**Background**

People who have lost their right hand below the elbow need a motorised five-finger hand, for use at home and for research on control methods. It is worn on a forearm socket, which belongs to the product. The elbow must stay free to bend 90°. About 30 are needed a year.

**Goals**

- Lateral, precision, cylindrical and hook grips, and pointing with the index finger alone. The thumb must move from flat beside the palm to opposed, through 90°.
- The fingers should settle on uneven objects.
- 35 N in a cylindrical grasp and 7 N in a lateral grip.
- 5 kg carried in the four hooked fingers.
- Every movement completed in 1 s.
- A grip must hold for as long as wanted without drawing current.
- A sideways knock on the thumb must not break it, and the wearer may lean on the palm with 300 N.

**Constraints**

- Palm at most 115 mm wide and 55 mm thick; at most 240 mm from the palm's base to the middle fingertip.
- At most 840 g on the arm, socket included.
- The hand must screw off the socket by the usual terminal-device thread, 1/2"-20 UNF.
- The stump ends 60 mm from the socket's wrist end, where it is 74 mm across. It grows to an oval of 89 by 83 mm at 130 mm.
- External supply of 8 V and at most 5 A. Commands come by three-wire RS232.
- Dry indoor use, within reach of sleeves and table edges.
- Parts that wear must be replaceable in a workshop.

---

**What the grips ask of a finger**

Five kilograms on four fingers is 12.3 N each. Hung at the middle of a 36 mm first link, that is 0.22 N m at the knuckle; hung at the outer joint it is 0.44 N m. The thumb meets all the other fingers, so it has the hardest job: 35 N at the middle of its first link is 0.63 N m, and 7 N on its pad, 63 mm from the knuckle, is 0.44 N m.

The load has to hang with the motors off, so every drive needs a stage that cannot be driven backward.

**Where the motors go**

Motors in the fingers would be the most direct. A finger of natural size is about 15 mm wide, though, and a 13 mm motor with its gearhead is 45 mm long, more than the first link. Motors in the forearm would compete with the stump, and their transmission would have to part at the wrist thread.

So all motors lie in the palm, and tendons bend the digits. The controller lies under the back shell, then comes a 3.5 mm frame plate, and the drives stand on its palm side. The index and middle drives lie lengthwise, the thumb's across them.

**One tendon, two joints**

A linkage would bend both joints in a fixed ratio. A tendon passing a free pulley at each joint lets the outer joint go on when the first link touches something. The pulleys have working radii of 6.7 and 4 mm, so full closing takes 6.7 × 1.57 + 4 × 1.92 = 18.2 mm.

The 0.8 mm stainless rope breaks at 480 N, and I set 180 N as the hand's limit. At the joints it bends over only 10 and 17 rope diameters, which is tight for wire rope. The tendon is therefore a wear part. Torsion springs open the joints.

Links are milled from 7075-T6 aluminium, with turned stainless pins in bronze bushes. Silicone tips are moulded 5% undersize and stretched over two barbs on the link.

**Locking without wasting the motor**

A self-locking screw for every finger would be simple, but an M4 screw passes only about 35%. At 48 N and 18.2 mm/s (0.88 W) it asks 2.5 W. A planetary gearhead that passes 60% asks 1.5 W, within a 2 W motor.

Thumb, index and middle therefore get gearheads followed by a two-way roller clutch. Tendon pull wedges rollers between a cam and a fixed ring; the motor's dog pushes them free. The 8° wedge holds if friction exceeds tan 4° = 0.07, so the clutch gets plain oil without solid lubricants.

At a capstan of 5 mm radius:

- **Finger:** 40 N through a sheath that passes 83% needs 0.24 N m. The motor gives 2 mN m × 256 × 0.6 = 0.31, and the gearhead bears 0.4.
- **Thumb:** its sheath turns 300° and passes 62%, so 75 N needs 0.60 N m. The 512:1 unit gives 0.61 and bears 0.7. The 105 N peak needs 0.85, against 1.1 allowed for a moment.

**Ring and little finger share a motor**

Two more clutch drives would need 32 mm of width where about 23 is left. These fingers seldom act alone, so one motor pulls both. A floating pulley would share the pull, but in a locked grip a tug on one finger would open it by closing the other.

Instead, a lead screw moves a slider that pulls each tendon through a spring. A spring lifts at about 11 N, gives 5 mm, and then seats solid at 26 N. The fingers can differ by that 5 mm only.

The M4 screw's 3.6° lead locks above a friction of 0.055. At 80 N on the fingers it needs about 31 N mm, which the 4 W, 12:1 motor just gives. A thrust ball bearing rated 590 N at rest takes the pull.

**A thumb that gives way**

The swing uses a 10 mm gearmotor and a worm with an 18-tooth bronze wheel, 720:1 in all. It is rated 0.15 N m; an empty thumb, even as a solid aluminium bar of 15 × 16 × 112 mm, asks 0.04 plus the sheath's drag. A rigid wheel would pass a knock into its teeth, so disc springs press it onto a cone that slips at 1 N m, or 10 N at the open thumb's pad 100 mm away. Stops on the bracket catch the carrier at 0° and 90°.

The worm's 4.9° lead locks only above a friction of 0.08, which is a thin margin with grease.

**From palm to forearm**

An aluminium stub would be light, but leaning on the palm puts an estimated 620 MPa into the yoke that joins it to the frame, and 7075-T6 yields at about 500. Stub and yoke are therefore one piece of 42CrMo4 steel, lapped into the frame under two M4 screws. The steel sees the same 620 MPa; quenched and tempered it yields at 650 to 900, so its temper, not in the model yet, must be fixed. Five kilograms at 155 mm put 7.6 N m into the neck, or 83 MPa; 300 N at 76 mm put in 23, or 250 MPa.

The socket is an oval PA12 shell whose wings close in above the elbow, trimmed low under its crease. A neoprene sleeve holds it on.

**Making thirty a year**

That number pays for no casting or injection tools. Structural parts are milled or turned, so their pockets have cutter radii and open from few sides. Gears are hobbed. Shells, with 1.6 mm sides, and the socket are sintered in PA12 and painted. Only the tips and the heel pad need moulds, which are simple ones. Motors, encoders, ball bearings, rollers, rope and screws are bought.

**Wires, sheaths and order of assembly**

Each motor has an encoder and two end sensors. Their leads end in plugs on the controller. A power and a data cable leave beside the stub through a clamp. The thumb's sheath makes a small loop outside the palm and keeps a bow inside it, which the thumb draws in as it swings.

Dowels, stub and sensors go into the frame first, then the thumb unit, the other drives, the fingers, the controller and the shells. Each drive is built and tested on the bench. A slot in the drum guard lets a tendon be renewed with its drive in place.

**Check against the brief**

- **Grips and 90° thumb swing:** swing met by stops at 0° and 90°, pointing by the index finger's own drive. Whether the pads meet in a precision grip must still be shown in the model.
- **Uneven objects:** met, within 5 mm of tendon between ring and little finger.
- **35 N grasp:** within reach at the peak only: (105 × 6.7 − 25 for the springs) / 18 = 38 N. Rated pull gives 27 N. The margin is thin and rests on the sheath's 62%, so it is to be tested. The swing's cone, which slips at 1 N m, sees 0.8 in this grasp, so its spread must be measured.
- **7 N lateral:** to be tested; (75 × 6.7 − 35) / 63 = 7.4 N if the sheath passes its 62%.
- **5 kg:** to be tested. With the springs, tendons see about 40 to 75 N of their 180; the frame is estimated to bend 0.6 mm at the knuckles.
- **1 s:** index and middle met, 0.7 s unloaded. Ring and little take 0.94 s unloaded, and the thumb 0.96 s with its clutch's lost motion. These must be worked out with the springs' load, and tested, as must the swing.
- **Hold without current:** to be tested on each drive, the worm above all.
- **Knock on the thumb:** to be tested; the slip is set at 1 N m. Against a stop the cone can't slip, so ledge and hub must be worked out for a knock.
- **300 N of leaning:** to be tested. The lap sees 16 N m and opens at about 18. There one edge only begins to lift, and the screws still hold: 16 N m over the 6 mm from them to the other edge is 2.7 kN, and the two bear over 10.
- **Size:** met; palm 103 wide and 47.5 thick, 213 to the fingertip.
- **840 g:** missed, at an estimated 930 g. The steel stub and five locking drives are the price of the load. I know no cheap way to save 90 g, so I ask the buyer: may the hand weigh this much, plus what an emergency opening adds?
- **Wrist thread and RS232:** met.
- **Stump fit and elbow bend:** the socket follows the given sections; both are to be tested on the wearer.
- **8 V, 5 A:** met by sum, 3 × 0.74 + 1.2 + 0.33 + 0.2 = 4.0 A if every winding peaks at once. That is above the 2.5 A main fuse: the firmware must stagger the drives, or fuse and leads must grow. Either is to be tested on the first board.
- **Indoor use:** nothing is sealed, which dry rooms allow. Snagging on sleeves and table edges is to be tested, since the thumb's sheath loops outside the palm.
- **Replaceable wear parts:** met for tips and tendons, though a new tendon for the ring or little finger must be soldered into its plunger. How the bonded bushes and bearings come out without softening the 7075-T6 is still to be worked out.

Two weak spots remain. A grip stays shut if power fails: the wearer slips out of the socket, or backs out a digit's anchor screw. Both are too slow with a hot handle or someone's fingers in the grip, so the controller needs a small energy store and a button that opens every digit once without the supply. This need is missed so far: the energy that runs the four grip motors open, the room for its store and a place where the other hand finds the button are still to be worked out. The model below lacks store and button, and nobody should wear the hand before they are in. And a jammed thumb loads its gearhead when opening. The fingers' 0.74 A would make 3.8 mN m × 512 × 0.6 = 1.17 N m, slightly over its momentary 1.1. The controller must therefore open the thumb with 0.67 A, a tenth less, which makes 1.05 N m; the model still has 0.74. Whether that still frees a clutch locked at the peak pull is to be tested.

design.py (build123d, millimetres) builds the pieces and their assembly, and ends with product, the parts list, where each made piece names the folder of its shop programs. Its other words: bodies: what moves as one, the first standing still; joins: how the copies of a body hold; joints: a tree, each at 0 in the pose drawn; stops: copies that meet at the end of a range; couples: gears, screws, belts and cables; springs: their two ends; cables: drawn only; order: each copy with the way it comes from, and how far; show: about six seconds of the product at work; stands: false if it is held, hung or bolted down; mounted: what a wall, door or bench holds; yearly: how many are made in a year; spec: the ratings, loads, sizes and flows of such a product; drives: what moves each axis; tools: tool points with their payload; harnesses: wires and cables with their ends, holds and runs, cut to length. Part 1 of 4:

FILE: design.py
"""Five-finger tendon-driven prosthetic hand, right side, on its forearm socket.

Hand coordinates: X from the little-finger edge to the thumb, Y from the palm's base to the fingers, Z from the back to the palm.
Link coordinates: origin on the link's pin, X along the pin, Y to the fingertip, Z to the palm side.
Drive coordinates: origin on the gearhead's face, X along its shaft.
Swing coordinates: origin in the thumb's hub, X outward, Y along the swing axis.
"""

import functools
import math
from collections import namedtuple

from build123d import *


PX, NX, PY, NY, PZ, NZ = (1, 0, 0), (-1, 0, 0), (0, 1, 0), (0, -1, 0), (0, 0, 1), (0, 0, -1)
SIDES = (1, -1)
PITCH = {1.6: 0.35, 2: 0.4, 2.5: 0.45, 3: 0.5, 4: 0.7, 9: 0.5}
SUNK_HEAD = {2: 4.6, 2.5: 5.7, 4: 9}
# kind: drill, ream, tap, flat (a counterbore) or seat (bored); sink: the countersink's diameter
Bore = namedtuple("Bore", "kind d depth at way sink", defaults=(0,))
Coil = namedtuple("Coil", "wire radius turns preload")
Gearmotor = namedtuple("Gearmotor", "gearhead_d gearhead_l motor_d motor_l shaft_d pilot_d screw_r")


def polar(radius, angle):
    return radius * math.cos(math.radians(angle)), radius * math.sin(math.radians(angle))


HAND_HEIGHT, HAND_LEAN = 60, (28, 24, -10)
SWING_POSE = 5
FINGER_POSE, THUMB_POSE = (88, 76), (67, 25)

# Axes
MCP_RANGE, PIP_RANGE, SWING_RANGE = 90, 110, 90
KNUCKLES = {"index": (74, 120, -10), "middle": (52, 126, 0), "ring": (30, 120, 10), "little": (10, 112, 14)}
KNUCKLE_Z = 33
PROXIMAL_L = 36
SWING_AT, SWING_SLANT = (88, 62, 35), 55
THUMB_REACH, THUMB_OFFSET = 25, 2

# Shells: corners are (x, y, radius)
PALM_T, SEAM_Z, WALL, FACE_WALL, EDGE_R = 45, 19.5, 1.6, 2, 3
RIM = [(21, 0, 6), (71, 0, 8), (91, 17, 8), (80, 31, 2), (105, 52, 7), (80.5, 86, 3), (84, 108, 4), (65.5, 111.5, 2),
       (62.5, 116, 3.5), (41, 116, 3.5), (39, 111.5, 1.5), (21, 108.5, 3.5), (19.5, 104, 1.5), (1, 99.5, 4), (1, 12, 8)]
CROWN = [(27, 15, 6), (52, 15, 8), (62, 24, 8), (58, 34, 2), (68, 52, 7), (64, 69, 3), (66, 77, 4), (58.5, 78, 2),
         (55.5, 82, 3.5), (42, 82, 3.5), (40, 78, 1.5), (28, 76, 3.5), (26, 72, 1.5), (14, 69, 4), (14, 23, 8)]
BACK_LEVELS = [(19.5, 0), (15.5, 0), (11.5, 0.03), (8, 0.14), (5.4, 0.31), (3.4, 0.52), (2, 0.76), (1, 1)]  # height, share of the way from rim to crown
COVER_T, COVER_TOP = 1, 66
COVER_ZONE = [(-5, -5), (21, -5), (21, 39, 6), (1, COVER_TOP), (-5, COVER_TOP)]
PAD_T, PAD_SINK, PAD_GAP = 1, 0.6, 0.2
FINGER_PAD = [(6, 62, 6), (21.5, 40.5, 5), (76, 84, 3), (79, 104, 1), (62.5, 107.5, 3), (60, 111, 1), (43.5, 111, 1), (42, 106.5, 2),
              (23.5, 103.5, 1), (22, 98.5, 2), (6, 95, 1)]
HEEL_PAD = [(23.5, 4, 1), (69.5, 4, 5), (85, 17.5, 5), (54.5, 57, 1), (51.5, 62, 1), (23.5, 39, 5)]
HEEL_CROWN, HEEL_DOME_R = (44, 30, 47.5), 500
MOUND = [(-27, -17.5, 2), (1, -13.5, 3), (1, 23, 2), (-27, 19.5, 5)]  # swing coordinates
MOUND_H, MOUND_RAMP = 2, (-12, -1)
THUMB_PAD = [(-26, -16, 1), (-16.5, -14.5, 1), (-16.5, 6, 4), (-12.5, 11, 1), (-12.5, 20, 1), (-26, 18.3, 4)]
# The thumb's window is a U that runs over the palm's edge; a collar with a rolled lip fills it round the carrier's neck.
THUMB_WINDOW = [(-8, -14, 7.5), (12, -14, 1), (12, 9, 1), (-8, 9, 6)]
WINDOW_SILL = [(-14, -4.5, 4), (9, -4.5, 1.5), (9, 15, 1), (-14, 15, 1)]  # y, z
LIP_OPENING = [(-4.4, -5, 4.5), (12, -5), (12, 6.2), (-4.4, 6.2, 2)]
LIP_TOP, LIP_OUT, LIP_ROLL_R, LIP_EDGE_R, LIP_GAP = 10.5, 8.4, 6.5, 1.2, 0.2
LIP_ROOM, LIP_ROOM_R, LIP_FLANGE, NECK_SLOT_W = 6.5, 2.2, 3, 13
PAD_HOLE_D = 1.8
FINGER_PAD_HOLES = [(8.5, 92.5), (19, 95), (16, 85), (28.5, 101), (39, 103), (35, 93), (47, 107.5), (58, 107.5), (65, 103), (75.5, 101), (69, 93)]
HEEL_PAD_HOLES = [(27, 37), (27, 25.5), (37, 31), (27, 22.5), (27, 11), (37, 17), (40, 29.5), (40, 18), (50, 24)]
THUMB_PAD_HOLES = [(58.5, 62), (68, 56.5), (68, 67.5)]
PALM_SCREWS = [(53, 103), (45.5, 11)]
BACK_SCREWS = [(7, 83.5), (74, 73), (73, 16), (44, 7)]
BACK_BOSS_D, BACK_WELL_D, BACK_SEAT_T = 7, 4.6, 3
KNUCKLE_RIBS, KNUCKLE_RIB_D = [(22, 104.8), (41.8, 112.2), (62.4, 112)], 4.6
TAPE_T = 0.3
SEAM_STEP = (82.5, 23.7)  # y, z: where the seam rises into the side window
SIDE_WINDOW = [(78, 27), (SEAM_STEP[0], 27), SEAM_STEP, (97, SEAM_STEP[1]), (97, 38.5, 6), (SEAM_STEP[0], 38.5, 3), (SEAM_STEP[0], 35), (78, 35)]
CABLE_AT, CABLE_SLANT, CABLE_SLOT_W, CABLE_SLOT_TOP = (16.5, 2.7), 31, 4.5, 35
# The thumb's sheath dives through the frame, leaves by the back shell and loops to its adjuster; as the thumb swings it draws in the bow inside the palm.
THUMB_SHEATH = [((-9.3, 12.7, -5), (-0.35, -0.65, -0.65)), ((-11, 2.2, -16.5), (0.15, -0.7, -0.7)), ((-5.6, -11, -22.5), (0.4, -0.9, 0)),
                ((-1.5, -21, -19), (0.35, -0.7, 0.6)), ((2.2, -25.6, -13.3), (0.55, -0.3, 0.8)), ((12.8, -24.1, -1.8), (0.65, 0.45, 0.6))]
FRAME_SHEATH_SLOT = (-13, -8.2, -4, 7)
SHELL_SHEATH_SLOT = [(-8.5, -14), (-5, -23.5, 2), (0, -23.5, 1.5), (-3, -14)]  # x, z; open to the seam

# Links
LINK_W, LINK_BACK, LINK_FRONT, LINK_CHAMFER = 15, -8, 7.8, 2.5
CHEEK_X, CHEEK_EDGE = 5.9, 3.3
TONGUE_X, SLOT_X, SIDE_PLAY = 2.5, 1.3, 0.2
MCP_TONGUE_R, PIP_TONGUE_R = 8.5, 7.3
MCP_TAIL, PIP_TAIL, PIP_SLOT = 8, 4, 7.5
MCP_FORK, PIP_FORK = 11.3, 8
PIN_D, PIN_PLAY, PIN_HEAD_D, PIN_HEAD_T = 3, 0.04, 4, 0.6
BUSH_SEAT_D, BUSH_D, ARBOR_D, ARBOR_PLAY = 4, 6.5, 10.1, 0.1
PRESS, BOND, SLIP, QUENCH_PLAY = 0.03, 0.02, 0.02, 0.06
MCP_TENDON_R, PIP_TENDON_R, PULLEY_W = 6.7, 4, 2.4
GROOVE_ROOT_W, GROOVE_MOUTH_W, GROOVE_R = 1.65, 1.8, 0.5
# The tendon is stainless rope 7 x 49, whose wires of 0.03 suit the small pulleys. It breaks at 480 N, and is proof-loaded with its ends to the hand's limit of 180 N.
# A finger's firmest grip takes 16% of that and the thumb's 35%, with 1350 MPa of bending and pull in wire of 2030
TENDON_D, TENDON_WAY_D, SHEATH_D = 0.8, 1.2, 1.6
# Return springs, with their preload in degrees. A finger's knuckle is held open with 25 N mm against the 10 N mm of its weight, and its wire works up to 1300 MPa;
# the outer joint with 16 against 2.5, and up to 1500 MPa. The knuckle starts first, and the rates then share out the tendon
KNUCKLE_COIL, THUMB_COIL, FINGER_COIL = Coil(0.6, 5.5, 4, 80), Coil(0.55, 5.5, 4, 100), Coil(0.5, 3.75, 5, 90)
COIL_GAP, COIL_LEG, COIL_INSET = 0.02, 6.8, 0.33
MCP_FLOOR, PIP_FLOOR = (-coil.radius - coil.wire / 2 for coil in (KNUCKLE_COIL, FINGER_COIL))
COIL_RELIEF = 2.7
BASE_REAR, FOOT_END, FOOT_TOP, HEEL_Y = -13, -20, -9, -12
FOOT_SCREWS = [(4, -16), (-4, -16)]
ADJUSTER_Z = 6
STIFFNESS_AT, STIFFNESS_DEPTH, STIFFNESS_L = (3.1, -5.6), 5.5, 3
HOLLOW_D, HOLLOW_L, HOLLOW_Z = 9, 12.5, -1.7  # lightens the proximal link
# The tendon's crimped loop lies round the dog point of a set screw, which is turned from the back of the link, under the tip's cuff
ANCHOR_Y, ANCHOR_Z, ANCHOR_D, ANCHOR_L, ANCHOR_POINT = 14.5, 2.3, 3, 6, (2, 1.5)
LOOP_SLOT, LOOP_SLOT_H, CRIMP_Y, CRIMP_L, CRIMP_WALL = (12, 16.8), 2.2, 8.4, 3.5, 0.4
HUB_PLAY, HUB_SCREW_Y = 0.03, -2.6
HUB_D, HUB_L, NECK_W, NECK_H = 11, 11, 7, 6.5
CARRIER_SHOULDER = [(-6.5, MCP_TONGUE_R, 3), (BASE_REAR, 5, 2)]
INLET_BOSS_D, INLET_BOSS_H, INLET_FLOOR, THUMB_SLOT = 4.8, 2.5, -6.5, 4.1
TIP_START, TIP_CORE_W = 10, 8
# Square barbs on the core's back and front hold the tip, which is moulded smaller than the core
BARB_Y, BARB_H, BARB_L, BARB_LAND, BARB_ROOT_R, TIP_WAIST, TIP_STRETCH = 24, 1.5, 2.4, 0.5, 1.05, 2.1, 1.05
CORE_SIDE = [(17, 4, 2), (19.5, TIP_WAIST, 2), (BARB_Y, TIP_WAIST, BARB_ROOT_R), (BARB_Y, TIP_WAIST + BARB_H, 0), (BARB_Y + BARB_LAND, TIP_WAIST + BARB_H, 0),
             (BARB_Y + BARB_L, TIP_WAIST - 0.1, BARB_ROOT_R)]
TIP_CORE = [(9, -4, 0), *[(y, -z, radius) for y, z, radius in CORE_SIDE], (33, -1.9, 8), (42, -0.4, 1), (42, 1.8, 1), *CORE_SIDE[::-1], (15, 4.6, 4), (9, 4.6, 0)]
# Fingertip sections: y, half width, back, front
TIP_ROWS = [(10, 8, -8.2, 7.8), (14, 8, -7.5, 7.1), (18, 8, -6.7, 6.3), (22, 8, -6.1, 5.7), (26, 7.9, -5.9, 5.3), (28.5, 7.8, -5.9, 5.1),
            (30.5, 7.5, -5.8, 4.8), (32.5, 7.9, -5.4, 5.6), (36, 8.1, -4.2, 7), (40, 8, -2.7, 8.3), (44, 7.2, -1.2, 8.8),
            (47, 6, -0.1, 8.2), (49.3, 4.3, 0.9, 7), (50.5, 2.5, 1.8, 5.5), (51, 0.8, 2.8, 4)]
THUMB_TIP_ROWS = [TIP_ROWS[0], (18, 8, -7.3, 6.9), (26, 7.9, -6.3, 6.5), (33, 7.8, -5.1, 6.5), (40, 7.5, -3.4, 6.6), (44, 6.8, -2.2, 6.6),
                  (47, 5.6, -1, 6.2), (49.3, 3.9, 0.3, 5.3), (50.5, 2.2, 1.4, 4.3), (51, 0.8, 2.3, 3.4)]
NAIL_AT, NAIL_SIZE, NAIL_LEAN = (44.5, 0.6), (4.8, 6.5, 2), 19
CREASE, CREASE_W = (30.2, 7.2, -7, 4.5), 0.6  # the section at its root
TIP_SEAM, TIP_SEAM_W = (22.8, 7.8, -5.85, 5.4), 0.3
CUFF_BEAD, CUFF_BEAD_W = (TIP_START, 8.25, -8.5, 8), 0.8
CREASE_BUTTON_Z, CREASE_BUTTON_D, CREASE_BUTTON_X = 0.2, 3.6, 7.8
PRINT_AT, PRINT_LINES, PRINT_PITCH, PRINT_W, PRINT_SLANT = (43.5, 8.1), 5, 1.3, 0.5, 35  # grooves in the pad

# Wrist and socket; the stub has the 1/2"-20 UNF thread of prosthetic terminal devices
STUB_AT, STUB_LEAN = (46, -8, 17), 20
STUB_L, STUB_THREAD_L, STUB_THREAD_D, STUB_PITCH = 25, 13, 12.7, 1.27
STUB_NECK_D, STUB_FILLET, STUB_COLLAR_D, STUB_COLLAR_T = 10, 0.8, 16, 1.5
YOKE_W, YOKE_NECK_W, YOKE_END, YOKE_BLOCK_Z, YOKE_GAP, YOKE_GAP_W = 32, 12, -11, (11.5, 24), (-1.2, 2), 13
YOKE_Z, YOKE_TOP, YOKE_FILLET = 14.5, 20.3, 1.5
# Stub and yoke are one piece of steel, whose foot lies in a pocket of the frame. Two screws of 4.5 kN keep that lap shut up to 18 N m;
# the lifted 5 kg asks 6.5 N m of it, and 300 N of leaning on the palm 16
YOKE_FOOT_W, YOKE_FOOT_Y, YOKE_FOOT_TOP, YOKE_STEP_R = 29, (2.3, 14.5), 19, 1
STUB_SCREW_D, STUB_SCREW_L, STUB_SCREWS = 4, 10, [(STUB_AT[0] + 9 * s, 8.4) for s in SIDES]
STUB_HOLLOW = [(7, 11), (5, 27)]  # diameter and depth
NUT_AF, NUT_T = 19.05, 6.35  # jam nut AN316-8
ADAPTER_D, ADAPTER_T, ADAPTER_THREAD_D, ADAPTER_THREAD_L = 48, 9, 36, 8
WRIST_RING_D, WRIST_RING_T, WRIST_SEAT_D, WRIST_SEAT_L = 47, 3, 43, 12
# Forearm sections: along, half height, half width, drift. The oval takes the torque, and two wings close in over the elbow's condyles
SOCKET_ROWS = [(0, 25.5, 25.4, 0), (15, 28, 27.9, 1), (35, 33.5, 33.3, 2), (60, 39.5, 39, 3.5), (95, 45, 43, 6), (130, 47, 44, 9.5), (165, 46.5, 37, 14.5),
               (200, 45, 38, 23), (250, 45, 42, 37)]
SOCKET_L = 165  # the sleeve goes on past the brim, and grips the upper arm
SOCKET_DRIFT_TURN = -35
# The trim line seen along the elbow's axis, as (to the front, along, radius): low under the elbow's crease for 105 degrees of bend, and open behind the olecranon
TRIM_LINE = [(-60, 126, 0), (-24, 126, 10), (-16, SOCKET_L, 16), (27, SOCKET_L, 18), (33, 95, 14), (90, 95, 0)]
SOCKET_WALL = 2.5
SLEEVE_FROM, SLEEVE_T, HEM_W, HEM_T, SLEEVE_SEAM = 43, 2, 4, 0.8, 161
BAY_AT, BAY_SIZE, BAY_TURN, BAY_FLOOR = 35, (30, 22), 82, 19
PORT_AT, PORT_D, PORT_TURN = 39, 16, 3
SURROUND_W, SURROUND_H = 2, 0.8

FLEXION_UNIT, THUMB_UNIT, SCREW_UNIT = Gearmotor(14, 25, 13, 20, 4, 6, 5.5), Gearmotor(16, 25, 13, 20, 4, 6, 5.5), Gearmotor(13, 16, 14, 24, 3, 5, 4.75)
ENCODER_D, ENCODER_L, ENCODER_TAB, LEADS_R = 14, 6, 10.5, 8.8
PILOT_L, FACE_SCREW_SINK = 1, 1.8
FACE_SCREW_WELL_D = 3.5  # DIN 974-1 counterbore for M1.6
MOTOR_SHAFT_D, MOTOR_FLAT = SCREW_UNIT.shaft_d, 1
SWING_MOTOR_D, SWING_MOTOR_L, SWING_NOSE_D, SWING_NOSE_L, SWING_MOTOR_SHAFT_D = 10, 35, 9, 3, 2.5
SWING_MOTOR_FLAT_L = 9.5  # it ends under the thrust washer, clear of the worm
BEARINGS = {"MR84": (4, 8, 2), "MR83": (3, 8, 2.5)}
SHAFT_D, SEAT_D, BEARING_W = BEARINGS["MR84"]
SHAFT_FLAT = 1.5
# Pulls in N at the digit, rated and peak. The 13 mm motors give 2 mN m rated, 2.55 at a mean closing current of 0.5 A and 3.8 when opening with 0.74 A,
# so that a clutch is always freed with more than locked it. Their gearheads pass 60%.
# The sheaths are lined with PTFE, friction 0.09: a finger's turns 120 degrees at most and passes 83%, and the thumb's turns 300 degrees and passes 62%.
TENDON_PULL = (40, 60)  # 0.24 and 0.36 N m at 256:1; the gearhead bears 0.4, and 0.6 for a moment
THUMB_PULL = (75, 105)  # 0.6 and 0.85 N m at 512:1 and its own closing current of 0.55 A, for a lateral grip of 7.4 N rated and a grasp of 38 N at the peak; the gearhead bears 0.7, and 1.1 for a moment
SLIDER_PULL = (80, 100)  # ring and little finger together; their motor's 3.4 mN m rated and 4.5 at a mean of 1.2 A give the greased screw 31 and 41 N mm


def tendon_travel(mcp, pip):
    return MCP_TENDON_R * math.radians(mcp) + PIP_TENDON_R * math.radians(pip)


# Capstan drives with their two-way roller clutches
DRIVES = {"thumb": ((54, 90, 31), 0), "middle": ((33.5, 56.5, 35.5), 90), "index": ((50, 56.5, 32.5), 90)}
HOUSING_W, HOUSING_SOLE, HOUSING_TOP, PLATE_T, HOUSING_END = 16, -10.5, 7, 3, 24
PLATE_SCREW_AT, HOUSING_SCREW_AT = (5.8, -8.2), (10, 5.7)
PLATE_PILOT_L, PLATE_PILOT_BORE = 1, 9.8
DOG_X, DOG_HUB_L, DOG_D, PRONG_LEAD_IN = 3.3, 2.9, 9.1, 0.5
# The dog's nose reaches back into the motor plate, so that both flats of the gearhead's shaft bear over 5 mm: 157 MPa at the thumb's peak, and 67 at a finger's.
DOG_NOSE_X, DOG_NOSE_D = 1.2, 5.7
# The flanks of prongs and cam pass the axis at one distance. A prong meets its roller after 2.5 degrees, and the cam 11 degrees later.
FLANK_OFFSET, PRONG_SLOPE, CAM_SLOPE = 2, 22, 8.5
CLUTCH_X, CLUTCH_W, RACE_D, RING_D = 6.4, 4, 9.5, 12
ROLLER_D, ROLLER_L, ROLLER_SPREAD, WEDGE_ANGLE = 2, 3.8, 35, 8
CAM_H, CLUTCH_SPRING_D, CRADLE_W, CRADLE_L = 4.8, 1.8, 1.5, 2.9
ROLLER_AT = polar((RACE_D - ROLLER_D) / 2, ROLLER_SPREAD)
CLUTCH_SPRING_L, CRADLE_FLOOR = 2 * ROLLER_AT[1] - ROLLER_D, ROLLER_AT[0] - CLUTCH_SPRING_D / 2 - 0.02
DRIVE_BEARINGS_X, CAPSTAN_WINDOW, WINDOW_STEP = (10.6, 21.4), (13.2, 21.2), 3.4
CAPSTAN_X, CAPSTAN_L, CAPSTAN_D, CAPSTAN_R, CAPSTAN_HUB_X, DRUM_X, DRUM_W = 13.4, 7.6, 12, 5, 15.6, 19, 2.4
DRUM_RIM_D, DRUM_RIM_W, GUARD_PLAY, GUARD_WALL, GUARD_X, GUARD_HEAD_W = 11.2, 0.6, 0.3, 0.8, (17.35, 20.45), 10.6
THUMB_SHUT = (64, 62)  # where the thumb closes on the palm
CAPSTAN_SWEEP, THUMB_SWEEP = (math.degrees(tendon_travel(*shut) / CAPSTAN_R) for shut in ((MCP_RANGE, PIP_RANGE), THUMB_SHUT))
MAGNET, MAGNET_END_ANGLE, CAPSTAN_CLOCK = (2, 1), 48, 39  # south pole outward; at each end of the sweep one stands so far from the sole
SHEATH_SEAT, NIPPLE_D, NIPPLE_L, NIPPLE_CHORD, GUARD_SLOT_W = 2, 1.8, 2, -3.2, 2.4

# Lead screw drive and spring coupling of ring and little finger
SCREW_X, SCREW_Z, SCREW_D, LANE = 13, 36.5, 4, (23, 70)
SCREW_BLOCK_T, SHEATH_BLOCK_T, BLOCK_SIDES = 4, 6, (-10, 10.8)
# The sheath block alone locates the screw: a thrust ball bearing, which bears 590 N at rest, takes the tendons' pull, and a clip keeps it together.
# The radial bearing at the gear's end floats in its seat, so that neither the blocks' distance nor the frame's bending loads the bearings.
THRUST_BEARING, RACE_T, SCREW_BUSH_D, BEARING_FLOAT, RUNNING_PLAY = (3, 8, 3.5), 1, 5, 0.5, 0.03
CLIP, CLIP_Y = (2.3, 6, 0.6), LANE[1] + SHEATH_BLOCK_T + 0.15
MODULE, SPUR_TEETH, SPUR_W, SPUR_HUB_D, SPUR_HUB_L, BACKLASH = 0.5, 22, 3, 8, 3.6, 0.04
SPUR_CENTRES = MODULE * SPUR_TEETH
SPUR_Y = LANE[0] - SCREW_BLOCK_T - 0.4
SLIDER_OPEN, SLIDER_L, SLIDER_TRAVEL, SLIDER_NUT_L = 68.5, 22, 22, 16
GUIDE_AT, GUIDE_D, GUIDE_L, GUIDE_SEAT = (8.2, -5.6), 2, 52, 2.6
SLIDER_LEG, SLIDER_MAGNET = (-18.5, -10.5), (9, -15.5, -13)
# A coupling spring lifts at 11 N, more than a free finger takes, and seats its plunger at 26 N: a grip is pulled solid, and a load hangs on the locked screw.
COUPLING_X, COUPLING_D, COUPLING_WIRE, COUPLING_COILS, COUPLING_L, COUPLING_FREE, COUPLING_FLOOR, COUPLING_STROKE = 5.8, 5, 0.7, 10, 15.5, 19, 2, 5
PLUNGER_HEAD, KEEPER_D, KEEPER_L = 2, 2, 8

# Thumb swing
WORM_MODULE, WHEEL_TEETH, WHEEL_W, WORM_PITCH_D, WORM_L, WORM_START, WORM_Y = 0.6, 18, 4.8, 7, 6.2, -3.5, -10.5
# Two nested disc springs press the wheel onto a cone of its shaft with about 550 N. Their nut is set so that it slips at 1 N m, or 10 N sideways at the open thumb's pad;
# the end magnets on the carrier then home the axis again. The 35 N grasp asks 0.8 N m. With 1.6 teeth in mesh their roots see 100 MPa in that grasp, and 130 at the slip.
CONE_D, CONE_SLOPE, CONE_DRAW, SLIP_THREAD_D, SLIP_FLAT, SLIP_WASHER = 5.8, 10, 0.2, 3, 1.1, (6, 0.5)
DISC_SPRING, DISC_RISE = (3.2, 8, 0.5), 0.08  # a free one rises 0.2
THRUST_D, THRUST_PLAY, WORM_BUSH_D, WORM_BUSH_L = 5.5, 0.05, 4, 1.8
WORM_LEAD = math.pi * WORM_MODULE
LEAD_ANGLE = math.degrees(math.atan(WORM_MODULE / WORM_PITCH_D))
WORM_Z = -(WORM_MODULE * WHEEL_TEETH + WORM_PITCH_D) / 2
BRACKET_X, BRACKET_Y, BRACKET_GAP, BRACKET_TOP, WHEEL_ROOM_D = (-8, 5.3), (-16, 9), 5.8, 5.8, 12.6
BRACKET_SCREWS = [(-5.3, 6.3), (2.6, 1.5)]
# The swing's stops: each end of the carrier's hub has two flats, which land on a ledge of the bracket with the thumb flat and opposed
LEDGE_Y, LEDGE_Z, STOP_CORNER_R = 4.6, -NECK_W / 2, 5
STOP_Y = LEDGE_Y - SIDE_PLAY
SWING_SENSOR_AT, HUB_MAGNET_ANGLES, FAR_MAGNET = (-2.7, 0, -7.8), (-54, 104), (3, 2)

# Boards
SENSOR_SIZE, SENSOR_T, SENSOR_Z, SENSOR_SEAT_W = (16, 9), 0.8, -8.8, 10
HALL_X, HALL_Y, SENSOR_SCREW_Y, SENSOR_PADS_Y = 4.8, 2.2, 2, -2.6
LANE_SENSOR_AT, LANE_SENSOR_SIZE, LANE_SENSOR_SCREW = (24.1, 42, 20.5), (9, 28.8), (-1.8, 5.5)
LANE_HALL_Y = SLIDER_TRAVEL / 2 + 1
BOARD_Z, BOARD_T = 14, 1.6
BOARD_OUTLINE = [(24, 5, 2), (39, 5, 1), (39, 12, 3), (49, 12, 3), (49, 5, 1), (67.5, 5, 2), (67.5, 22, 3), (74, 28, 2), (77, 50, 2), (77, 67, 2),
                 (68.5, 67, 3), (68.5, 82, 2), (66, 84.5, 2), (66, 98, 2), (24, 98, 2), (19.5, 93, 2), (19.5, 76, 2), (6, 76, 2), (6, 62, 2),
                 (18.5, 62, 2), (18.5, 50, 2), (6, 50, 2), (6, 16, 2)]
BOARD_SLOTS = [(27, 56, 16, 22.5), (28.5, 55, 74, 81), (56, 65, 26, 33), (23.5, 30, 38, 47)]
BOARD_SCREWS = [(21.5, 15), (70.5, 40), (23.5, 88), (62.5, 78)]

# Frame
FRAME_Z, FRAME_TOP, BOARD_BOSS_D = 17, 20.5, 5
# A raised web runs from the wrist's pad, between the motors, into the seats of their drives; a rib joins the two blocks of the lead screw.
WEB_TOP, LANE_RIB = 24.6, (3, 5.5, LANE[0] + 0.3, LANE[1] - 0.3)
WEB = [(29, 2.3), (64, 2.3), (64, 18), (47, 18), (47, 34), (44.7, 36), (44.7, 52), (41.75, 54, 2), (41.75, 57), (37.7, 57), (37.7, 36), (41, 34, 2), (41, 18), (29, 18)]
FRAME_WINDOWS = [(7.5, 18.5, 23, 69), (8, 18, 14.5, 19), (26, 41, 15.5, 33), (47, 64, 15.5, 33), (12, 22, 77, 84), (30.3, 37.7, 36.5, 53.5), (44.7, 66, 37, 52),
                 (29, 50, 85, 97)]
DOWEL_D, DOWEL_L, DOWEL_PROUD = 2, 5, 1.6
HOUSING_DOWEL, BLOCK_DOWEL_X, BRACKET_DOWELS = (6.5, 0), 4, [(2, 6.5), (-6, 1.4)]  # the sensor's seat, in its tunnel, clocks a housing
POST_LEG, POST_REACH, POST_BEAM_Z, POST_SINK = (7, 5), (3.5, 16), 40.2, 0.5
CABLE_D, CLAMP_Y, CLAMP_T, CLAMP_SCREW_X, CLAMP_EAR_T = 3.2, 6.4, 5, 5.2, 2
CLAMP_BORES_Z, CLAMP_JAW, CLAMP_GAP = (2.8, 9.2), 3, 0.6


# Places
HAND = Pos(0, 0, HAND_HEIGHT) * Rot(*HAND_LEAN) * Plane((0, 0, 0), x_dir=PZ, z_dir=NY).location
SWING = Pos(SWING_AT) * Rot(0, 0, 90 - SWING_SLANT)
STUB = Pos(STUB_AT) * Rot(90 + STUB_LEAN, 0, 0)
POSE = {**dict.fromkeys(KNUCKLES, FINGER_POSE), "thumb": THUMB_POSE}
BASE = {name: Pos(x, y, KNUCKLE_Z) * Rot(0, 0, splay) for name, (x, y, splay) in KNUCKLES.items()}
BASE["thumb"] = SWING * Rot(0, -SWING_POSE, 0) * Plane((THUMB_REACH, THUMB_OFFSET, 0), x_dir=PZ, z_dir=PY).location
PROXIMAL = {name: BASE[name] * Rot(POSE[name][0], 0, 0) for name in BASE}
PIP = {name: PROXIMAL[name] * Pos(0, PROXIMAL_L, 0) for name in BASE}
DISTAL = {name: PIP[name] * Rot(POSE[name][1], 0, 0) for name in BASE}
DRIVE = {name: Pos(at) * Rot(0, 0, turn) for name, (at, turn) in DRIVES.items()}
ROTOR = {name: DRIVE[name] * Rot(CAPSTAN_CLOCK + CAPSTAN_SWEEP / 2 - math.degrees(tendon_travel(*POSE[name]) / CAPSTAN_R), 0, 0) for name in DRIVE}
END_SENSORS = [*[place * Pos(CAPSTAN_HUB_X + HALL_Y, 0, SENSOR_Z) * Rot(0, 0, 90) for place in DRIVE.values()], SWING * Pos(SWING_SENSOR_AT)]
SLIDER = Pos(SCREW_X, SLIDER_OPEN - tendon_travel(*FINGER_POSE), SCREW_Z)
SCREW_MOTOR = Pos(SCREW_X, LANE[0], SCREW_Z - SPUR_CENTRES) * Rot(0, 0, -90)
POSTS = [Pos(PALM_SCREWS[0][0] - POST_REACH[0], PALM_SCREWS[0][1], 0), Pos(PALM_SCREWS[1][0] + POST_REACH[1], PALM_SCREWS[1][1], 0) * Rot(0, 0, 180)]
INLET = Pos(*CABLE_AT) * Rot(0, 0, -CABLE_SLANT)
BACK_BOSSES = [(x, y, YOKE_Z if y < YOKE_FOOT_Y[1] else FRAME_Z) for x, y in BACK_SCREWS]
CONTROLLER = Pos(0, 0, BOARD_Z) * Rot(0, 180, 0)


def point(place, *xyz):
    return (place * Pos(*xyz)).position


def direction(place, way):
    return point(place, *way) - place.position


def facing(at, way):
    """The place whose Z points along way."""
    return Plane(at, x_dir=PY if abs(Vector(way).X) > 0.9 else PX, z_dir=way).location


# Features
def outline(corners, plane=Plane.XY):
    """A face through corners (u, v) or (u, v, radius)."""
    ends, edges = [], []
    for before, corner, after in zip([corners[-1], *corners], corners, [*corners[1:], corners[0]]):
        at, radius = Vector(corner[:2]), corner[2] if len(corner) > 2 else 0
        back, on = (Vector(before[:2]) - at).normalized(), (Vector(after[:2]) - at).normalized()
        half = math.radians(back.get_angle(on)) / 2
        leg = radius / math.tan(half)
        ends.append((at + back * leg, at + (back + on).normalized() * (radius / math.sin(half) - radius) if radius else None, at + on * leg))
    for (start, middle, end), following in zip(ends, [*ends[1:], ends[0]]):
        if middle is not None:
            edges.append(Edge.make_three_point_arc(start, middle, end))
        edges.append(Edge.make_line(end, following[0]))
    return plane.location * Face(Wire(edges))


def inset(corners, by):
    """The counter-clockwise outline, moved inward."""
    moved = []
    for before, corner, after in zip([corners[-1], *corners], corners, [*corners[1:], corners[0]]):
        at = Vector(corner[:2])
        arrives, leaves = (at - Vector(before[:2])).normalized(), (Vector(after[:2]) - at).normalized()
        at += Vector(PZ).cross(arrives + leaves) * (by / (1 + arrives.dot(leaves)))
        moved.append((at.X, at.Y, corner[2] - by * math.copysign(1, arrives.cross(leaves).Z)))
    return moved


def oblong(u0, u1, v0, v1, radius=0):
    return [(u0, v0, radius), (u1, v0, radius), (u1, v1, radius), (u0, v1, radius)]


def prism(plane, corners, start, end, mode=Mode.ADD):
    """Extrudes an outline along the plane's normal."""
    return extrude(outline(corners, plane.offset(start)), amount=end - start, dir=plane.z_dir, mode=mode)


def pocket(plane, corners, start, end):
    return prism(plane, corners, start, end, Mode.SUBTRACT)


def boss(at, way, d, length, mode=Mode.ADD):
    with Locations(facing(at, way)):
        Cylinder(d / 2, length, align=(Align.CENTER, Align.CENTER, Align.MIN), mode=mode)


def turned(profile, place=Location(), mode=Mode.ADD):
    """Revolves (diameter, z) or (diameter, z, radius) about the place's Z."""
    face = place * outline([(d / 2, *rest) for d, *rest in profile], Plane.XZ)
    return revolve(face, Axis(place.position, direction(place, PZ)), mode=mode)


def keyed_hole(place, d, flat, play, start, end):
    """A broached hole for a shaft whose flat faces the place's X."""
    radius, flat = (d + play) / 2, flat + play / 2
    ends = [(flat, s * math.sqrt(radius ** 2 - flat ** 2), start) for s in SIDES]
    face = Face(Wire([Edge.make_three_point_arc(ends[0], (-radius, 0, start), ends[1]), Edge.make_line(*ends[::-1])]))
    extrude(place * face, amount=end - start, dir=direction(place, PZ), mode=Mode.SUBTRACT)


def magnet_seat(at, way, size=MAGNET):
    return Bore("flat", size[0] + 0.1, size[1] + 0.3, at, way)


def dowel_holes(places, sole):
    return [Bore("ream", DOWEL_D + SLIP, DOWEL_PROUD + 0.3, (x, y, sole), PZ, DOWEL_D + 0.6) for x, y in places]


def pilot(bore):
    """Diameter and depth of the drill that goes before a tap or a reamer."""
    if bore.kind == "tap":
        return bore.d - PITCH[bore.d], bore.depth + 2 * PITCH[bore.d]
    return (round(bore.d - 0.2, 1), bore.depth + 0.6) if bore.kind == "ream" else (bore.d, bore.depth)


def drilled(bores):
    for bore in bores:
        d, depth = pilot(bore)
        mouth = [(bore.sink, 0), (bore.d, (bore.sink - bore.d) / 2)] if bore.sink else [(bore.d, 0)]
        step = [(d, bore.depth), (d, depth)] if d < bore.d else []
        tip = 0 if bore.kind in ("flat", "seat") else 0.18 * d
        turned([(0, 0), *mouth, (bore.d, bore.depth), *step, (0, depth + tip)], facing(bore.at, bore.way), Mode.SUBTRACT)


# Shells
def palm_body(by, top, edge_r, bottom=SEAM_Z):
    with BuildPart() as body:
        prism(Plane.XY, inset(RIM, by), bottom, top)
        fillet(body.edges().group_by(Axis.Z)[-1], edge_r)
    return body.part


@functools.cache
def back_body(by):
    """The back of the hand, moved inward: a loft from the rim to the crown."""
    crown_z = BACK_LEVELS[-1][0]
    with BuildPart() as body:
        sections = []
        for z, share in BACK_LEVELS:
            corners = [tuple(a + (b - a) * share for a, b in zip(rim, crown)) for rim, crown in zip(RIM, CROWN)]
            sections.append(outline(inset(corners, by), Plane.XY.offset(z + by * ((SEAM_Z - z) / (SEAM_Z - crown_z)) ** 2)))
        loft(sections)
    return body.part


def knuckle_openings():
    for name in KNUCKLES:
        pocket(Plane(BASE[name]), oblong(-LINK_W / 2 - 0.3, LINK_W / 2 + 0.3, BASE_REAR - 0.3, 0), FRAME_Z - KNUCKLE_Z - 0.3, MCP_TONGUE_R + 0.3)
    pocket(Plane.XY, oblong(STUB_AT[0] - YOKE_W / 2 - 0.4, STUB_AT[0] + YOKE_W / 2 + 0.4, -2, 3), YOKE_Z - 0.3, FRAME_TOP + 0.3)


def cable_slot(wider=0):
    half = CABLE_SLOT_W / 2
    slot = [(-half, SEAM_Z - 1), (half + wider, SEAM_Z - 1), (half + wider, CABLE_SLOT_TOP, half - 0.1), (-half, CABLE_SLOT_TOP, half - 0.1)]
    pocket(Plane(INLET * Plane.XZ.location), slot, -6, 3)


def thumb_window(less):
    """In swing coordinates."""
    with BuildPart() as window:
        prism(Plane.XY, inset(THUMB_WINDOW, less), -20, 20)
        prism(Plane.YZ, inset(WINDOW_SILL, less), -20, 20, Mode.INTERSECT)
    return window.part


def seam_step(less, mode):
    """The corner below the little finger, which belongs to the back shell."""
    prism(Plane.XY, oblong(-1, 8, SEAM_STEP[0] + less, 105), SEAM_Z - 1, SEAM_STEP[1] - less, mode)


def pad_holes(places):
    for x, y in places:
        boss((x, y, PALM_T - FACE_WALL - 1), PZ, PAD_HOLE_D, 8, Mode.SUBTRACT)


def make_palm_shell():
    swing, face = Plane(SWING), PALM_T - SWING_AT[2]
    with BuildPart() as mound:
        prism(swing, MOUND, face - 1, face + MOUND_H)
        fillet(mound.edges().group_by(Axis.Z)[-1], 0.8)
        ramp = [(MOUND_RAMP[0], face + MOUND_H), (MOUND_RAMP[1], face - 0.1), (5, face - 0.1), (5, face + 5), (MOUND_RAMP[0], face + 5)]
        pocket(Plane(SWING * Plane.XZ.location), ramp, -30, 30)
    with BuildPart() as shell:
        add(palm_body(0, PALM_T, EDGE_R))
        add(palm_body(WALL, PALM_T - FACE_WALL, 1, SEAM_Z - 1), mode=Mode.SUBTRACT)
        add(mound.part)
        for pad in (FINGER_PAD, HEEL_PAD):
            pocket(Plane.XY, inset(pad, -PAD_GAP), PALM_T - PAD_SINK, PALM_T + 4)
        pocket(swing, inset(THUMB_PAD, -PAD_GAP), face + MOUND_H - PAD_SINK, face + 4)
        add(SWING * thumb_window(0), mode=Mode.SUBTRACT)
        pocket(swing, oblong(0, 12, -NECK_SLOT_W / 2, NECK_SLOT_W / 2), SEAM_Z - SWING_AT[2], 0)
        pocket(swing, oblong(0, WHEEL_ROOM_D / 2 + 0.3, WORM_Y - WHEEL_W / 2 - 0.5, WORM_Y + WHEEL_W / 2 + 0.5, 0.5), SEAM_Z - SWING_AT[2], 3)  # clears the worm wheel
        pocket(Plane.YZ, SIDE_WINDOW, -1, 4)
        seam_step(0, Mode.SUBTRACT)
        for x, y in KNUCKLE_RIBS:
            boss((x, y, FRAME_TOP + 1), PZ, KNUCKLE_RIB_D, PALM_T - FACE_WALL - FRAME_TOP - 0.5)
        knuckle_openings()
        cable_slot()
        pad_holes(FINGER_PAD_HOLES + HEEL_PAD_HOLES + THUMB_PAD_HOLES)
        drilled([Bore("drill", 2.3, 2, (x, y, PALM_T - PAD_SINK), NZ, SUNK_HEAD[2]) for x, y in PALM_SCREWS])
    return shell.part


def make_back_shell():
    with BuildPart() as room:
        add(back_body(WALL))
        for x, y, z in BACK_BOSSES:
            boss((x, y, 0), PZ, BACK_BOSS_D, z, Mode.SUBTRACT)
    with BuildPart() as tongue:
        prism(Plane.XY, inset(RIM, 0.1), SEAM_Z - 1, SWING_AT[2] - 4.5)
        pocket(Plane.XY, inset(RIM, WALL - 0.1), 0, PALM_T)
        prism(Plane(SWING), oblong(0, 12, 0.3 - NECK_SLOT_W / 2, NECK_SLOT_W / 2 - 0.3), -20, 0, Mode.INTERSECT)
    with BuildPart() as corner:
        prism(Plane.XY, inset(RIM, 0.1), SEAM_Z - 1, PALM_T)
        pocket(Plane.XY, inset(RIM, WALL - 0.1), 0, PALM_T)
        seam_step(0.3, Mode.INTERSECT)
    with BuildPart() as shell:
        add(back_body(0))
        add(room.part, mode=Mode.SUBTRACT)
        add([tongue.part, corner.part])
        pocket(Plane(SWING * Plane.XZ.location), SHELL_SHEATH_SLOT, 12, 22)
        knuckle_openings()
        for x, y, z in BACK_BOSSES:
            drilled([Bore("flat", BACK_WELL_D, z - BACK_SEAT_T, (x, y, 0), PZ), Bore("flat", 2.4, z, (x, y, 0), PZ)])
    return shell.part


def make_thumb_collar():
    """It hoods the worm wheel and the swing's bushes; its flange is glued under the palm's face."""
    start, under = THUMB_WINDOW[0][0] - LIP_FLANGE, PALM_T - FACE_WALL - SWING_AT[2]
    hood = lambda out, top, radius: [(start, -10), (out, -10), (out, top, radius), (start, top)]
    with BuildPart() as collar:
        prism(Plane.XZ, hood(LIP_OUT, LIP_TOP, LIP_ROLL_R), -20, 20)
        skin = collar.part.shell()
        add(thumb_window(LIP_GAP), mode=Mode.INTERSECT)
        pocket(Plane.XY, LIP_OPENING, -20, 20)
        fillet([edge for edge in collar.edges() if skin.distance_to(edge @ 0.5) < 1e-3], LIP_EDGE_R)
        prism(Plane.XY, oblong(start, LIP_OPENING[0][0] - LIP_EDGE_R, THUMB_WINDOW[0][1] + 1, THUMB_WINDOW[-1][1] - 1, 1), LIP_ROOM, under)
        pocket(Plane.XZ, hood(LIP_ROOM, LIP_ROOM, LIP_ROOM_R), -20, 20)
    return collar.part


def make_palm_edge_cover():
    with BuildPart() as cover:
        add(palm_body(-COVER_T, PALM_T + COVER_T, EDGE_R + COVER_T))
        add(palm_body(0, PALM_T, EDGE_R, SEAM_Z - 1), mode=Mode.SUBTRACT)
        prism(Plane.XY, COVER_ZONE, 0, 50, Mode.INTERSECT)
        cable_slot(4)
    return cover.part


def make_back_edge_cover():
    with BuildPart() as cover:
        add(back_body(-COVER_T))
        add(back_body(-0.05), mode=Mode.SUBTRACT)
        prism(Plane.XY, COVER_ZONE, -1, SEAM_Z - 0.2, Mode.INTERSECT)
        for x, y in BACK_SCREWS:
            boss((x, y, -1), PZ, BACK_WELL_D, FRAME_Z - BACK_SEAT_T, Mode.SUBTRACT)
    return cover.part


def make_finger_pad():
    with BuildPart() as pad:
        prism(Plane.XY, FINGER_PAD, PALM_T - PAD_SINK, PALM_T - PAD_SINK + PAD_T)
        pad_holes(FINGER_PAD_HOLES)
        boss((*PALM_SCREWS[0], PALM_T - 1), PZ, 6.5, 5, Mode.SUBTRACT)
    return pad.part


def make_thumb_pad():
    floor = PALM_T - SWING_AT[2] + MOUND_H - PAD_SINK
    with BuildPart() as pad:
        prism(Plane(SWING), THUMB_PAD, floor, floor + PAD_T)
        pad_holes(THUMB_PAD_HOLES)
    return pad.part


def make_heel_pad():
    with BuildPart() as pad:
        prism(Plane.XY, HEEL_PAD, PALM_T - PAD_SINK, PALM_T + 4)
        with Locations(Vector(HEEL_CROWN) - (0, 0, HEEL_DOME_R)):
            Sphere(HEEL_DOME_R, rotation=(90, 0, 0), mode=Mode.INTERSECT)
        pad_holes(HEEL_PAD_HOLES)
        boss((*PALM_SCREWS[1], PALM_T - 1), PZ, 7.5, 5, Mode.SUBTRACT)
    return pad.part


# Digits
def bush_seat(y=0):
    return Bore("ream", BUSH_SEAT_D, 2 * TONGUE_X + 0.5, (TONGUE_X, y, 0), NX, BUSH_SEAT_D + 0.3)


STIFFNESS_BORE = Bore("tap", 2, STIFFNESS_DEPTH, (*STIFFNESS_AT, -MCP_TONGUE_R), PZ)
PIN_BORES = [Bore("flat", PIN_HEAD_D + 0.1, PIN_HEAD_T, (LINK_W / 2, 0, 0), NX), Bore("ream", PIN_D, LINK_W + 0.5, (LINK_W / 2, 0, 0), NX)]
BASE_BORES = [bush_seat(), Bore("tap", 3, 6.5, (0, BASE_REAR, ADJUSTER_Z), PY), STIFFNESS_BORE,
              *[Bore("tap", 2.5, 4.5, (x, y, FRAME_TOP - KNUCKLE_Z), PZ) for x, y in FOOT_SCREWS]]
PROXIMAL_BORES = [*PIN_BORES, bush_seat(PROXIMAL_L), Bore("drill", HOLLOW_D, HOLLOW_L, (0, MCP_FORK, HOLLOW_Z), PY), Bore("drill", 3, 18.5, (0, MCP_FORK, 5.2), PY)]
DISTAL_BORES = [*PIN_BORES, Bore("tap", ANCHOR_D, 6.2, (0, ANCHOR_Y, TIP_CORE[0][1]), PZ), Bore("drill", 3, 4.4, (0, PIP_FORK, ANCHOR_Z), PY)]


def knuckle(profile, slot=MCP_TAIL):
    """A block with a slotted tongue for the pulley, ledges for the springs' legs, and the stops at 0 and 90 degrees."""
    prism(Plane.YZ, profile, -LINK_W / 2, LINK_W / 2)
    prism(Plane.YZ, oblong(-MCP_TAIL, -CHEEK_EDGE, -MCP_TONGUE_R, MCP_FLOOR), SIDE_PLAY - CHEEK_X, CHEEK_X - SIDE_PLAY)
    prism(Plane.YZ, oblong(-MCP_TAIL, 0, -MCP_TONGUE_R, MCP_TONGUE_R), -TONGUE_X, TONGUE_X)
    boss((-TONGUE_X, 0, 0), PX, 2 * MCP_TONGUE_R, 2 * TONGUE_X)
    pocket(Plane.YZ, oblong(-slot, 10, -10, 10), -SLOT_X, SLOT_X)


KNUCKLE_FRONT = [(-MCP_TAIL, CHEEK_EDGE + 0.3, 1.1), (-CHEEK_EDGE - COIL_RELIEF, CHEEK_EDGE + 0.3), (-CHEEK_EDGE, CHEEK_EDGE + 0.3 + COIL_RELIEF),
                 (-CHEEK_EDGE, MCP_TONGUE_R)]


def make_knuckle_base():
    sole, heel = FRAME_TOP - KNUCKLE_Z, FRAME_Z - KNUCKLE_Z
    with BuildPart() as base:
        knuckle([(FOOT_END, sole), (HEEL_Y, sole), (HEEL_Y, heel), (-MCP_TAIL, heel, 1), *KNUCKLE_FRONT, (BASE_REAR, MCP_TONGUE_R),
                 (BASE_REAR, FOOT_TOP, 1.6), (FOOT_END, FOOT_TOP, 0.5)])
        drilled(BASE_BORES)
    return base.part


def link_section(y, grown=0):
    """Across a link: a chamfered back, flat sides and a round palm side."""
    half, back, edge, corner = LINK_W / 2 + grown, LINK_BACK - grown, CHEEK_EDGE + grown / 2, LINK_CHAMFER + 0.6 * grown
    with BuildSketch(Plane.XZ.offset(-y)) as section:
        with BuildLine():
            Polyline((half, edge), (half, back + corner), (half - corner, back), (corner - half, back), (-half, back + corner), (-half, edge))
            ThreePointArc((-half, edge), (0, LINK_FRONT + grown), (half, edge))
        make_face()
    return section.sketch


def fork(end, floor):
    """The room for a tongue and its two springs between a link's cheeks."""
    pocket(Plane.XY, oblong(-CHEEK_X, CHEEK_X, -15, end, 1.5), floor, 10)
    pocket(Plane.XY, oblong(-CHEEK_X, CHEEK_X, -15, 0, 1.5), -10, 10)
    pocket(Plane.XY, oblong(-TONGUE_X - SIDE_PLAY, TONGUE_X + SIDE_PLAY, -15, end, 1.5), -10, 10)


def make_proximal_link():
    end = PROXIMAL_L - PIP_TAIL
    with BuildPart() as link:
        extrude(link_section(-MCP_TAIL), amount=MCP_TAIL + end, dir=PY)
        side = [(-MCP_TAIL, -9), (end, -9), (end, LINK_FRONT - 1.6), (end - 2.6, LINK_FRONT + 1), (MCP_FORK, LINK_FRONT + 1), (MCP_FORK, CHEEK_EDGE),
                (-2, CHEEK_EDGE, 3), (-MCP_TAIL, -2)]
        prism(Plane.YZ, side, -LINK_W, LINK_W, Mode.INTERSECT)
        fork(MCP_FORK, MCP_FLOOR)
        boss((-TONGUE_X, PROXIMAL_L, 0), PX, 2 * PIP_TONGUE_R, 2 * TONGUE_X)
        pocket(Plane.YZ, oblong(PROXIMAL_L - PIP_SLOT, PROXIMAL_L + 10, -10, 10), -SLOT_X, SLOT_X)
        for s in SIDES:
            pocket(Plane.YZ, oblong(end - 7, end + 2, PIP_FLOOR, PIP_FLOOR + 2.6, 1.1), s * TONGUE_X, s * LINK_W)
        drilled(PROXIMAL_BORES)
    return link.part


def folded(y, z):
    """A place on the proximal link, from the outer pin, as the fully bent distal link meets it."""
    at = Vector(y, z).rotate(Axis.Z, -PIP_RANGE)
    return at.X, at.Y

def make_distal_link():
    notch = [(-6, -2), (-PIP_TAIL, -2), (-3, 3, 3), folded(-3.5, 0), folded(-PIP_TAIL, 2), (*folded(-PIP_TAIL, LINK_FRONT + 0.5), 1.1),
             folded(-14, LINK_FRONT + 0.5), (-6, 12)]
    with BuildPart() as link:
        extrude(link_section(-PIP_TAIL), amount=PIP_TAIL + TIP_START, dir=PY)
        prism(Plane.YZ, TIP_CORE, -TIP_CORE_W / 2, TIP_CORE_W / 2)
        pocket(Plane.YZ, notch, -LINK_W, LINK_W)
        fork(PIP_FORK, PIP_FLOOR)
        pocket(Plane.YZ, oblong(*LOOP_SLOT, ANCHOR_Z - LOOP_SLOT_H / 2, ANCHOR_Z + LOOP_SLOT_H / 2, 1.05), -LINK_W, LINK_W)
        drilled(DISTAL_BORES)
    return link.part


def tip_section(y, half, back, front):
    """An oval, a little fuller than an ellipse."""
    full = lambda v: math.copysign(abs(v) ** 0.85, v)
    spots = [polar(1, 30 * k + 15) for k in range(12)]
    return Face(Wire([Edge.make_spline([Vector(half * full(c), y, (front + back + (front - back) * full(s)) / 2) for c, s in spots],
                                       periodic=True, parameters=list(range(13)))]))


def evened(rows, count):
    """Rows at even steps along the skin, on curves through the given ones that never overshoot."""
    steps = [math.hypot(b[0] - a[0], b[1] - a[1]) for a, b in zip(rows, rows[1:])]
    rates = [[(v - u) / h for u, v in zip(a, b)] for a, b, h in zip(rows, rows[1:], steps)]
    slopes = [rates[0], *([2 * p * q / (p + q) if p * q > 0 else 0 for p, q in zip(a, b)] for a, b in zip(rates, rates[1:])), rates[-1]]
    for i in range(count):
        s, k = i * sum(steps) / (count - 1), 0
        while k < len(steps) - 1 and s > steps[k]:
            s, k = s - steps[k], k + 1
        t, h = s / steps[k], steps[k]
        yield [(1 + 2 * t) * (1 - t) ** 2 * a + t * (1 - t) ** 2 * h * p + t * t * (3 - 2 * t) * b + t * t * (t - 1) * h * q
               for a, b, p, q in zip(rows[k], rows[k + 1], slopes[k], slopes[k + 1])]


@functools.cache
def tip_skin():
    with BuildPart() as skin:
        loft([tip_section(*row) for row in evened(TIP_ROWS, 22)])
        nail = Plane(Pos(0, *NAIL_AT) * Rot(NAIL_LEAN, 0, 0))
        half, length, proud = NAIL_SIZE
        prism(nail, [(-half, -length, 3.5), (half, -length, 3.5), (half - 0.8, length, 3.8), (0.8 - half, length, 3.8)], -proud, 0.5)
        with BuildSketch(Plane.XZ.offset(-CREASE[0])):
            Rectangle(2 * LINK_W, LINK_W, align=(Align.CENTER, Align.MIN))
            add(Plane.XZ.to_local_coords(tip_section(0, *CREASE[1:])), mode=Mode.SUBTRACT)
        extrude(amount=CREASE_W, dir=PY, mode=Mode.SUBTRACT)
        boss((-CREASE_BUTTON_X, CREASE[0] + CREASE_W / 2, CREASE_BUTTON_Z), PX, CREASE_BUTTON_D, 2 * CREASE_BUTTON_X)
        with BuildSketch(Plane.XZ.offset(-TIP_SEAM[0])):
            Rectangle(2 * LINK_W, 2 * LINK_W)
            add(Plane.XZ.to_local_coords(tip_section(0, *TIP_SEAM[1:])), mode=Mode.SUBTRACT)
        extrude(amount=TIP_SEAM_W, dir=PY, mode=Mode.SUBTRACT)
        extrude(tip_section(*CUFF_BEAD), amount=CUFF_BEAD_W, dir=PY)
        with BuildSketch(Plane(Pos(0, *PRINT_AT) * Rot(0, 0, PRINT_SLANT))):
            with GridLocations(0, PRINT_PITCH, 1, PRINT_LINES):
                Rectangle(LINK_W, PRINT_W)
        extrude(amount=2, mode=Mode.SUBTRACT)
    return skin.part


def tip_room():
    """What the mould's slide keeps free: the link's core, and a bevel that clears the proximal link."""
    half = TIP_CORE_W / 2 / TIP_STRETCH
    with BuildPart() as room:
        prism(Plane.YZ, [(y, z / TIP_STRETCH, radius) for y, z, radius in TIP_CORE], -half, half)
        prism(Plane.YZ, [folded(-PIP_TAIL, LINK_FRONT + 0.5), folded(-14, LINK_FRONT + 0.5), (9, 10)], -10, 10)
    return room.part


def make_fingertip():
    with BuildPart() as tip:
        add(tip_skin())
        add(tip_room(), mode=Mode.SUBTRACT)
    return tip.part


def make_thumb_tip():
    with BuildPart() as tip:
        loft([tip_section(*row) for row in evened(THUMB_TIP_ROWS, 22)])
        add(tip_room(), mode=Mode.SUBTRACT)
    return tip.part


def make_thumb_band():
    with BuildPart() as band:
        extrude(link_section(MCP_FORK + 1, TAPE_T), amount=18, dir=PY)
        extrude(link_section(MCP_FORK + 1), amount=18, dir=PY, mode=Mode.SUBTRACT)
    return band.part


def make_palm_patch():
    top = PALM_T - PAD_SINK + PAD_T - KNUCKLE_Z
    with BuildPart() as patch:
        prism(Plane(BASE["index"]), oblong(-13, 6, -31, -16.5, 0.5), top, top + TAPE_T)
    return patch.part


# Wrist and socket
def revolved(profile, bores=()):
    with BuildPart() as piece:
        turned(profile)
        drilled(bores)
    return piece.part


COLLAR_END = STUB_L - STUB_THREAD_L
STUB_PROFILE = [(0, -1), (YOKE_NECK_W - 0.2, -1), (YOKE_NECK_W - 0.2, 0), (STUB_NECK_D, 0, STUB_FILLET), (STUB_NECK_D, COLLAR_END - STUB_COLLAR_T, STUB_FILLET),
                (STUB_COLLAR_D, COLLAR_END - STUB_COLLAR_T), (STUB_COLLAR_D, COLLAR_END), (11, COLLAR_END), (11, COLLAR_END + 2), (STUB_THREAD_D, COLLAR_END + 2),
                (STUB_THREAD_D, STUB_L - 1), (STUB_THREAD_D - 2, STUB_L), (0, STUB_L)]
YOKE = STUB.inverse()
YOKE_BORES = [Bore(kind, d, YOKE_FOOT_TOP - YOKE_Z + 0.9, point(YOKE, x, y, YOKE_Z), direction(YOKE, PZ), sink) for kind, d, sink, places in
              (("drill", STUB_SCREW_D + 0.3, SUNK_HEAD[STUB_SCREW_D], STUB_SCREWS), ("tap", 2, 0, BACK_SCREWS[-1:])) for x, y in places]
ADAPTER_END = ADAPTER_T + ADAPTER_THREAD_L
ADAPTER_PROFILE = [(STUB_THREAD_D, 0), (24, 0, 6), (ADAPTER_D - 8, 2.5, 20), (ADAPTER_D, 4.5, 2), (ADAPTER_D, ADAPTER_T), (ADAPTER_THREAD_D - 2, ADAPTER_T),
                   (ADAPTER_THREAD_D - 2, ADAPTER_T + 2), (ADAPTER_THREAD_D, ADAPTER_T + 2), (ADAPTER_THREAD_D, ADAPTER_END - 1),
                   (ADAPTER_THREAD_D - 2, ADAPTER_END), (28, ADAPTER_END), (28, 8), (STUB_THREAD_D, 8)]
WRIST_RING_END = WRIST_RING_T + WRIST_SEAT_L
WRIST_RING_PROFILE = [(ADAPTER_THREAD_D, 0), (WRIST_RING_D - 1, 0), (WRIST_RING_D, 0.5), (WRIST_RING_D, WRIST_RING_T), (WRIST_SEAT_D, WRIST_RING_T),
                      (WRIST_SEAT_D, WRIST_RING_END - 0.5), (WRIST_SEAT_D - 1, WRIST_RING_END), (39, WRIST_RING_END), (39, 9), (ADAPTER_THREAD_D, 9)]


def yoke_outline():
    half = [(YOKE_NECK_W / 2, YOKE_END, 0), (YOKE_NECK_W / 2, STUB_AT[1], 3.1), (YOKE_W / 2, 0, 0), (YOKE_W / 2, YOKE_GAP[1], 0), (YOKE_FOOT_W / 2, YOKE_FOOT_Y[1], 4)]
    return [(STUB_AT[0] + s * out, y, radius) for s in SIDES for out, y, radius in half[::s]]


def make_wrist_stub():
    x, (flat, front, side) = STUB_AT[0], (Plane(YOKE * plane.location) for plane in (Plane.XY, Plane.XZ, Plane.YZ))
    arm = [(YOKE_NECK_W / 2, YOKE_BLOCK_Z[0], 0), (YOKE_NECK_W / 2, YOKE_Z, YOKE_FILLET), (YOKE_W, YOKE_Z, 0),
           (YOKE_W, YOKE_TOP, 0), (YOKE_NECK_W / 2, YOKE_TOP, YOKE_FILLET), (YOKE_NECK_W / 2, YOKE_BLOCK_Z[1], 0)]
    with BuildPart() as stub:
        prism(front, [(x + s * out, z, radius) for s in SIDES for out, z, radius in arm[::s]], -YOKE_GAP[0], -YOKE_END)
        prism(flat, oblong(x - YOKE_W, x + YOKE_W, YOKE_GAP[0], YOKE_FOOT_Y[1]), YOKE_Z, YOKE_TOP)
        prism(flat, yoke_outline(), *YOKE_BLOCK_Z, Mode.INTERSECT)
        pocket(side, oblong(YOKE_FOOT_Y[0] - YOKE_STEP_R, 20, YOKE_FOOT_TOP, 30, YOKE_STEP_R), x - YOKE_W, x + YOKE_W)
        pocket(flat, oblong(x - YOKE_GAP_W / 2, x + YOKE_GAP_W / 2, *YOKE_GAP, 1.55), YOKE_Z, YOKE_TOP)
        boss((0, 0, 0), PZ, YOKE_W, STUB_L, Mode.SUBTRACT)
        turned(STUB_PROFILE)
        drilled([*YOKE_BORES, *[Bore("drill", *size, (0, 0, STUB_L), NZ) for size in STUB_HOLLOW]])
    return stub.part


def make_wrist_adapter():
    return revolved(ADAPTER_PROFILE)


def make_wrist_ring():
    return revolved(WRIST_RING_PROFILE)


def make_nut(d, flats, height):
    with BuildPart() as nut:
        with BuildSketch():
            RegularPolygon(flats / 2, 6, major_radius=False)
        extrude(amount=height)
        rise = 0.06 * flats
        turned([(d, 0), (flats - 0.1, 0), (1.2 * flats, rise), (1.2 * flats, height - rise), (flats - 0.1, height), (d, height)], mode=Mode.INTERSECT)
    return nut.part


@functools.cache
def forearm(grown):
    with BuildPart() as body:
        for z, high, wide, drift in evened(SOCKET_ROWS, 18):
            with BuildSketch(Plane(Rot(0, 0, SOCKET_DRIFT_TURN) * Pos(drift, 0, z))):
                Ellipse(high + grown, wide + grown)
        loft()
    return body.part
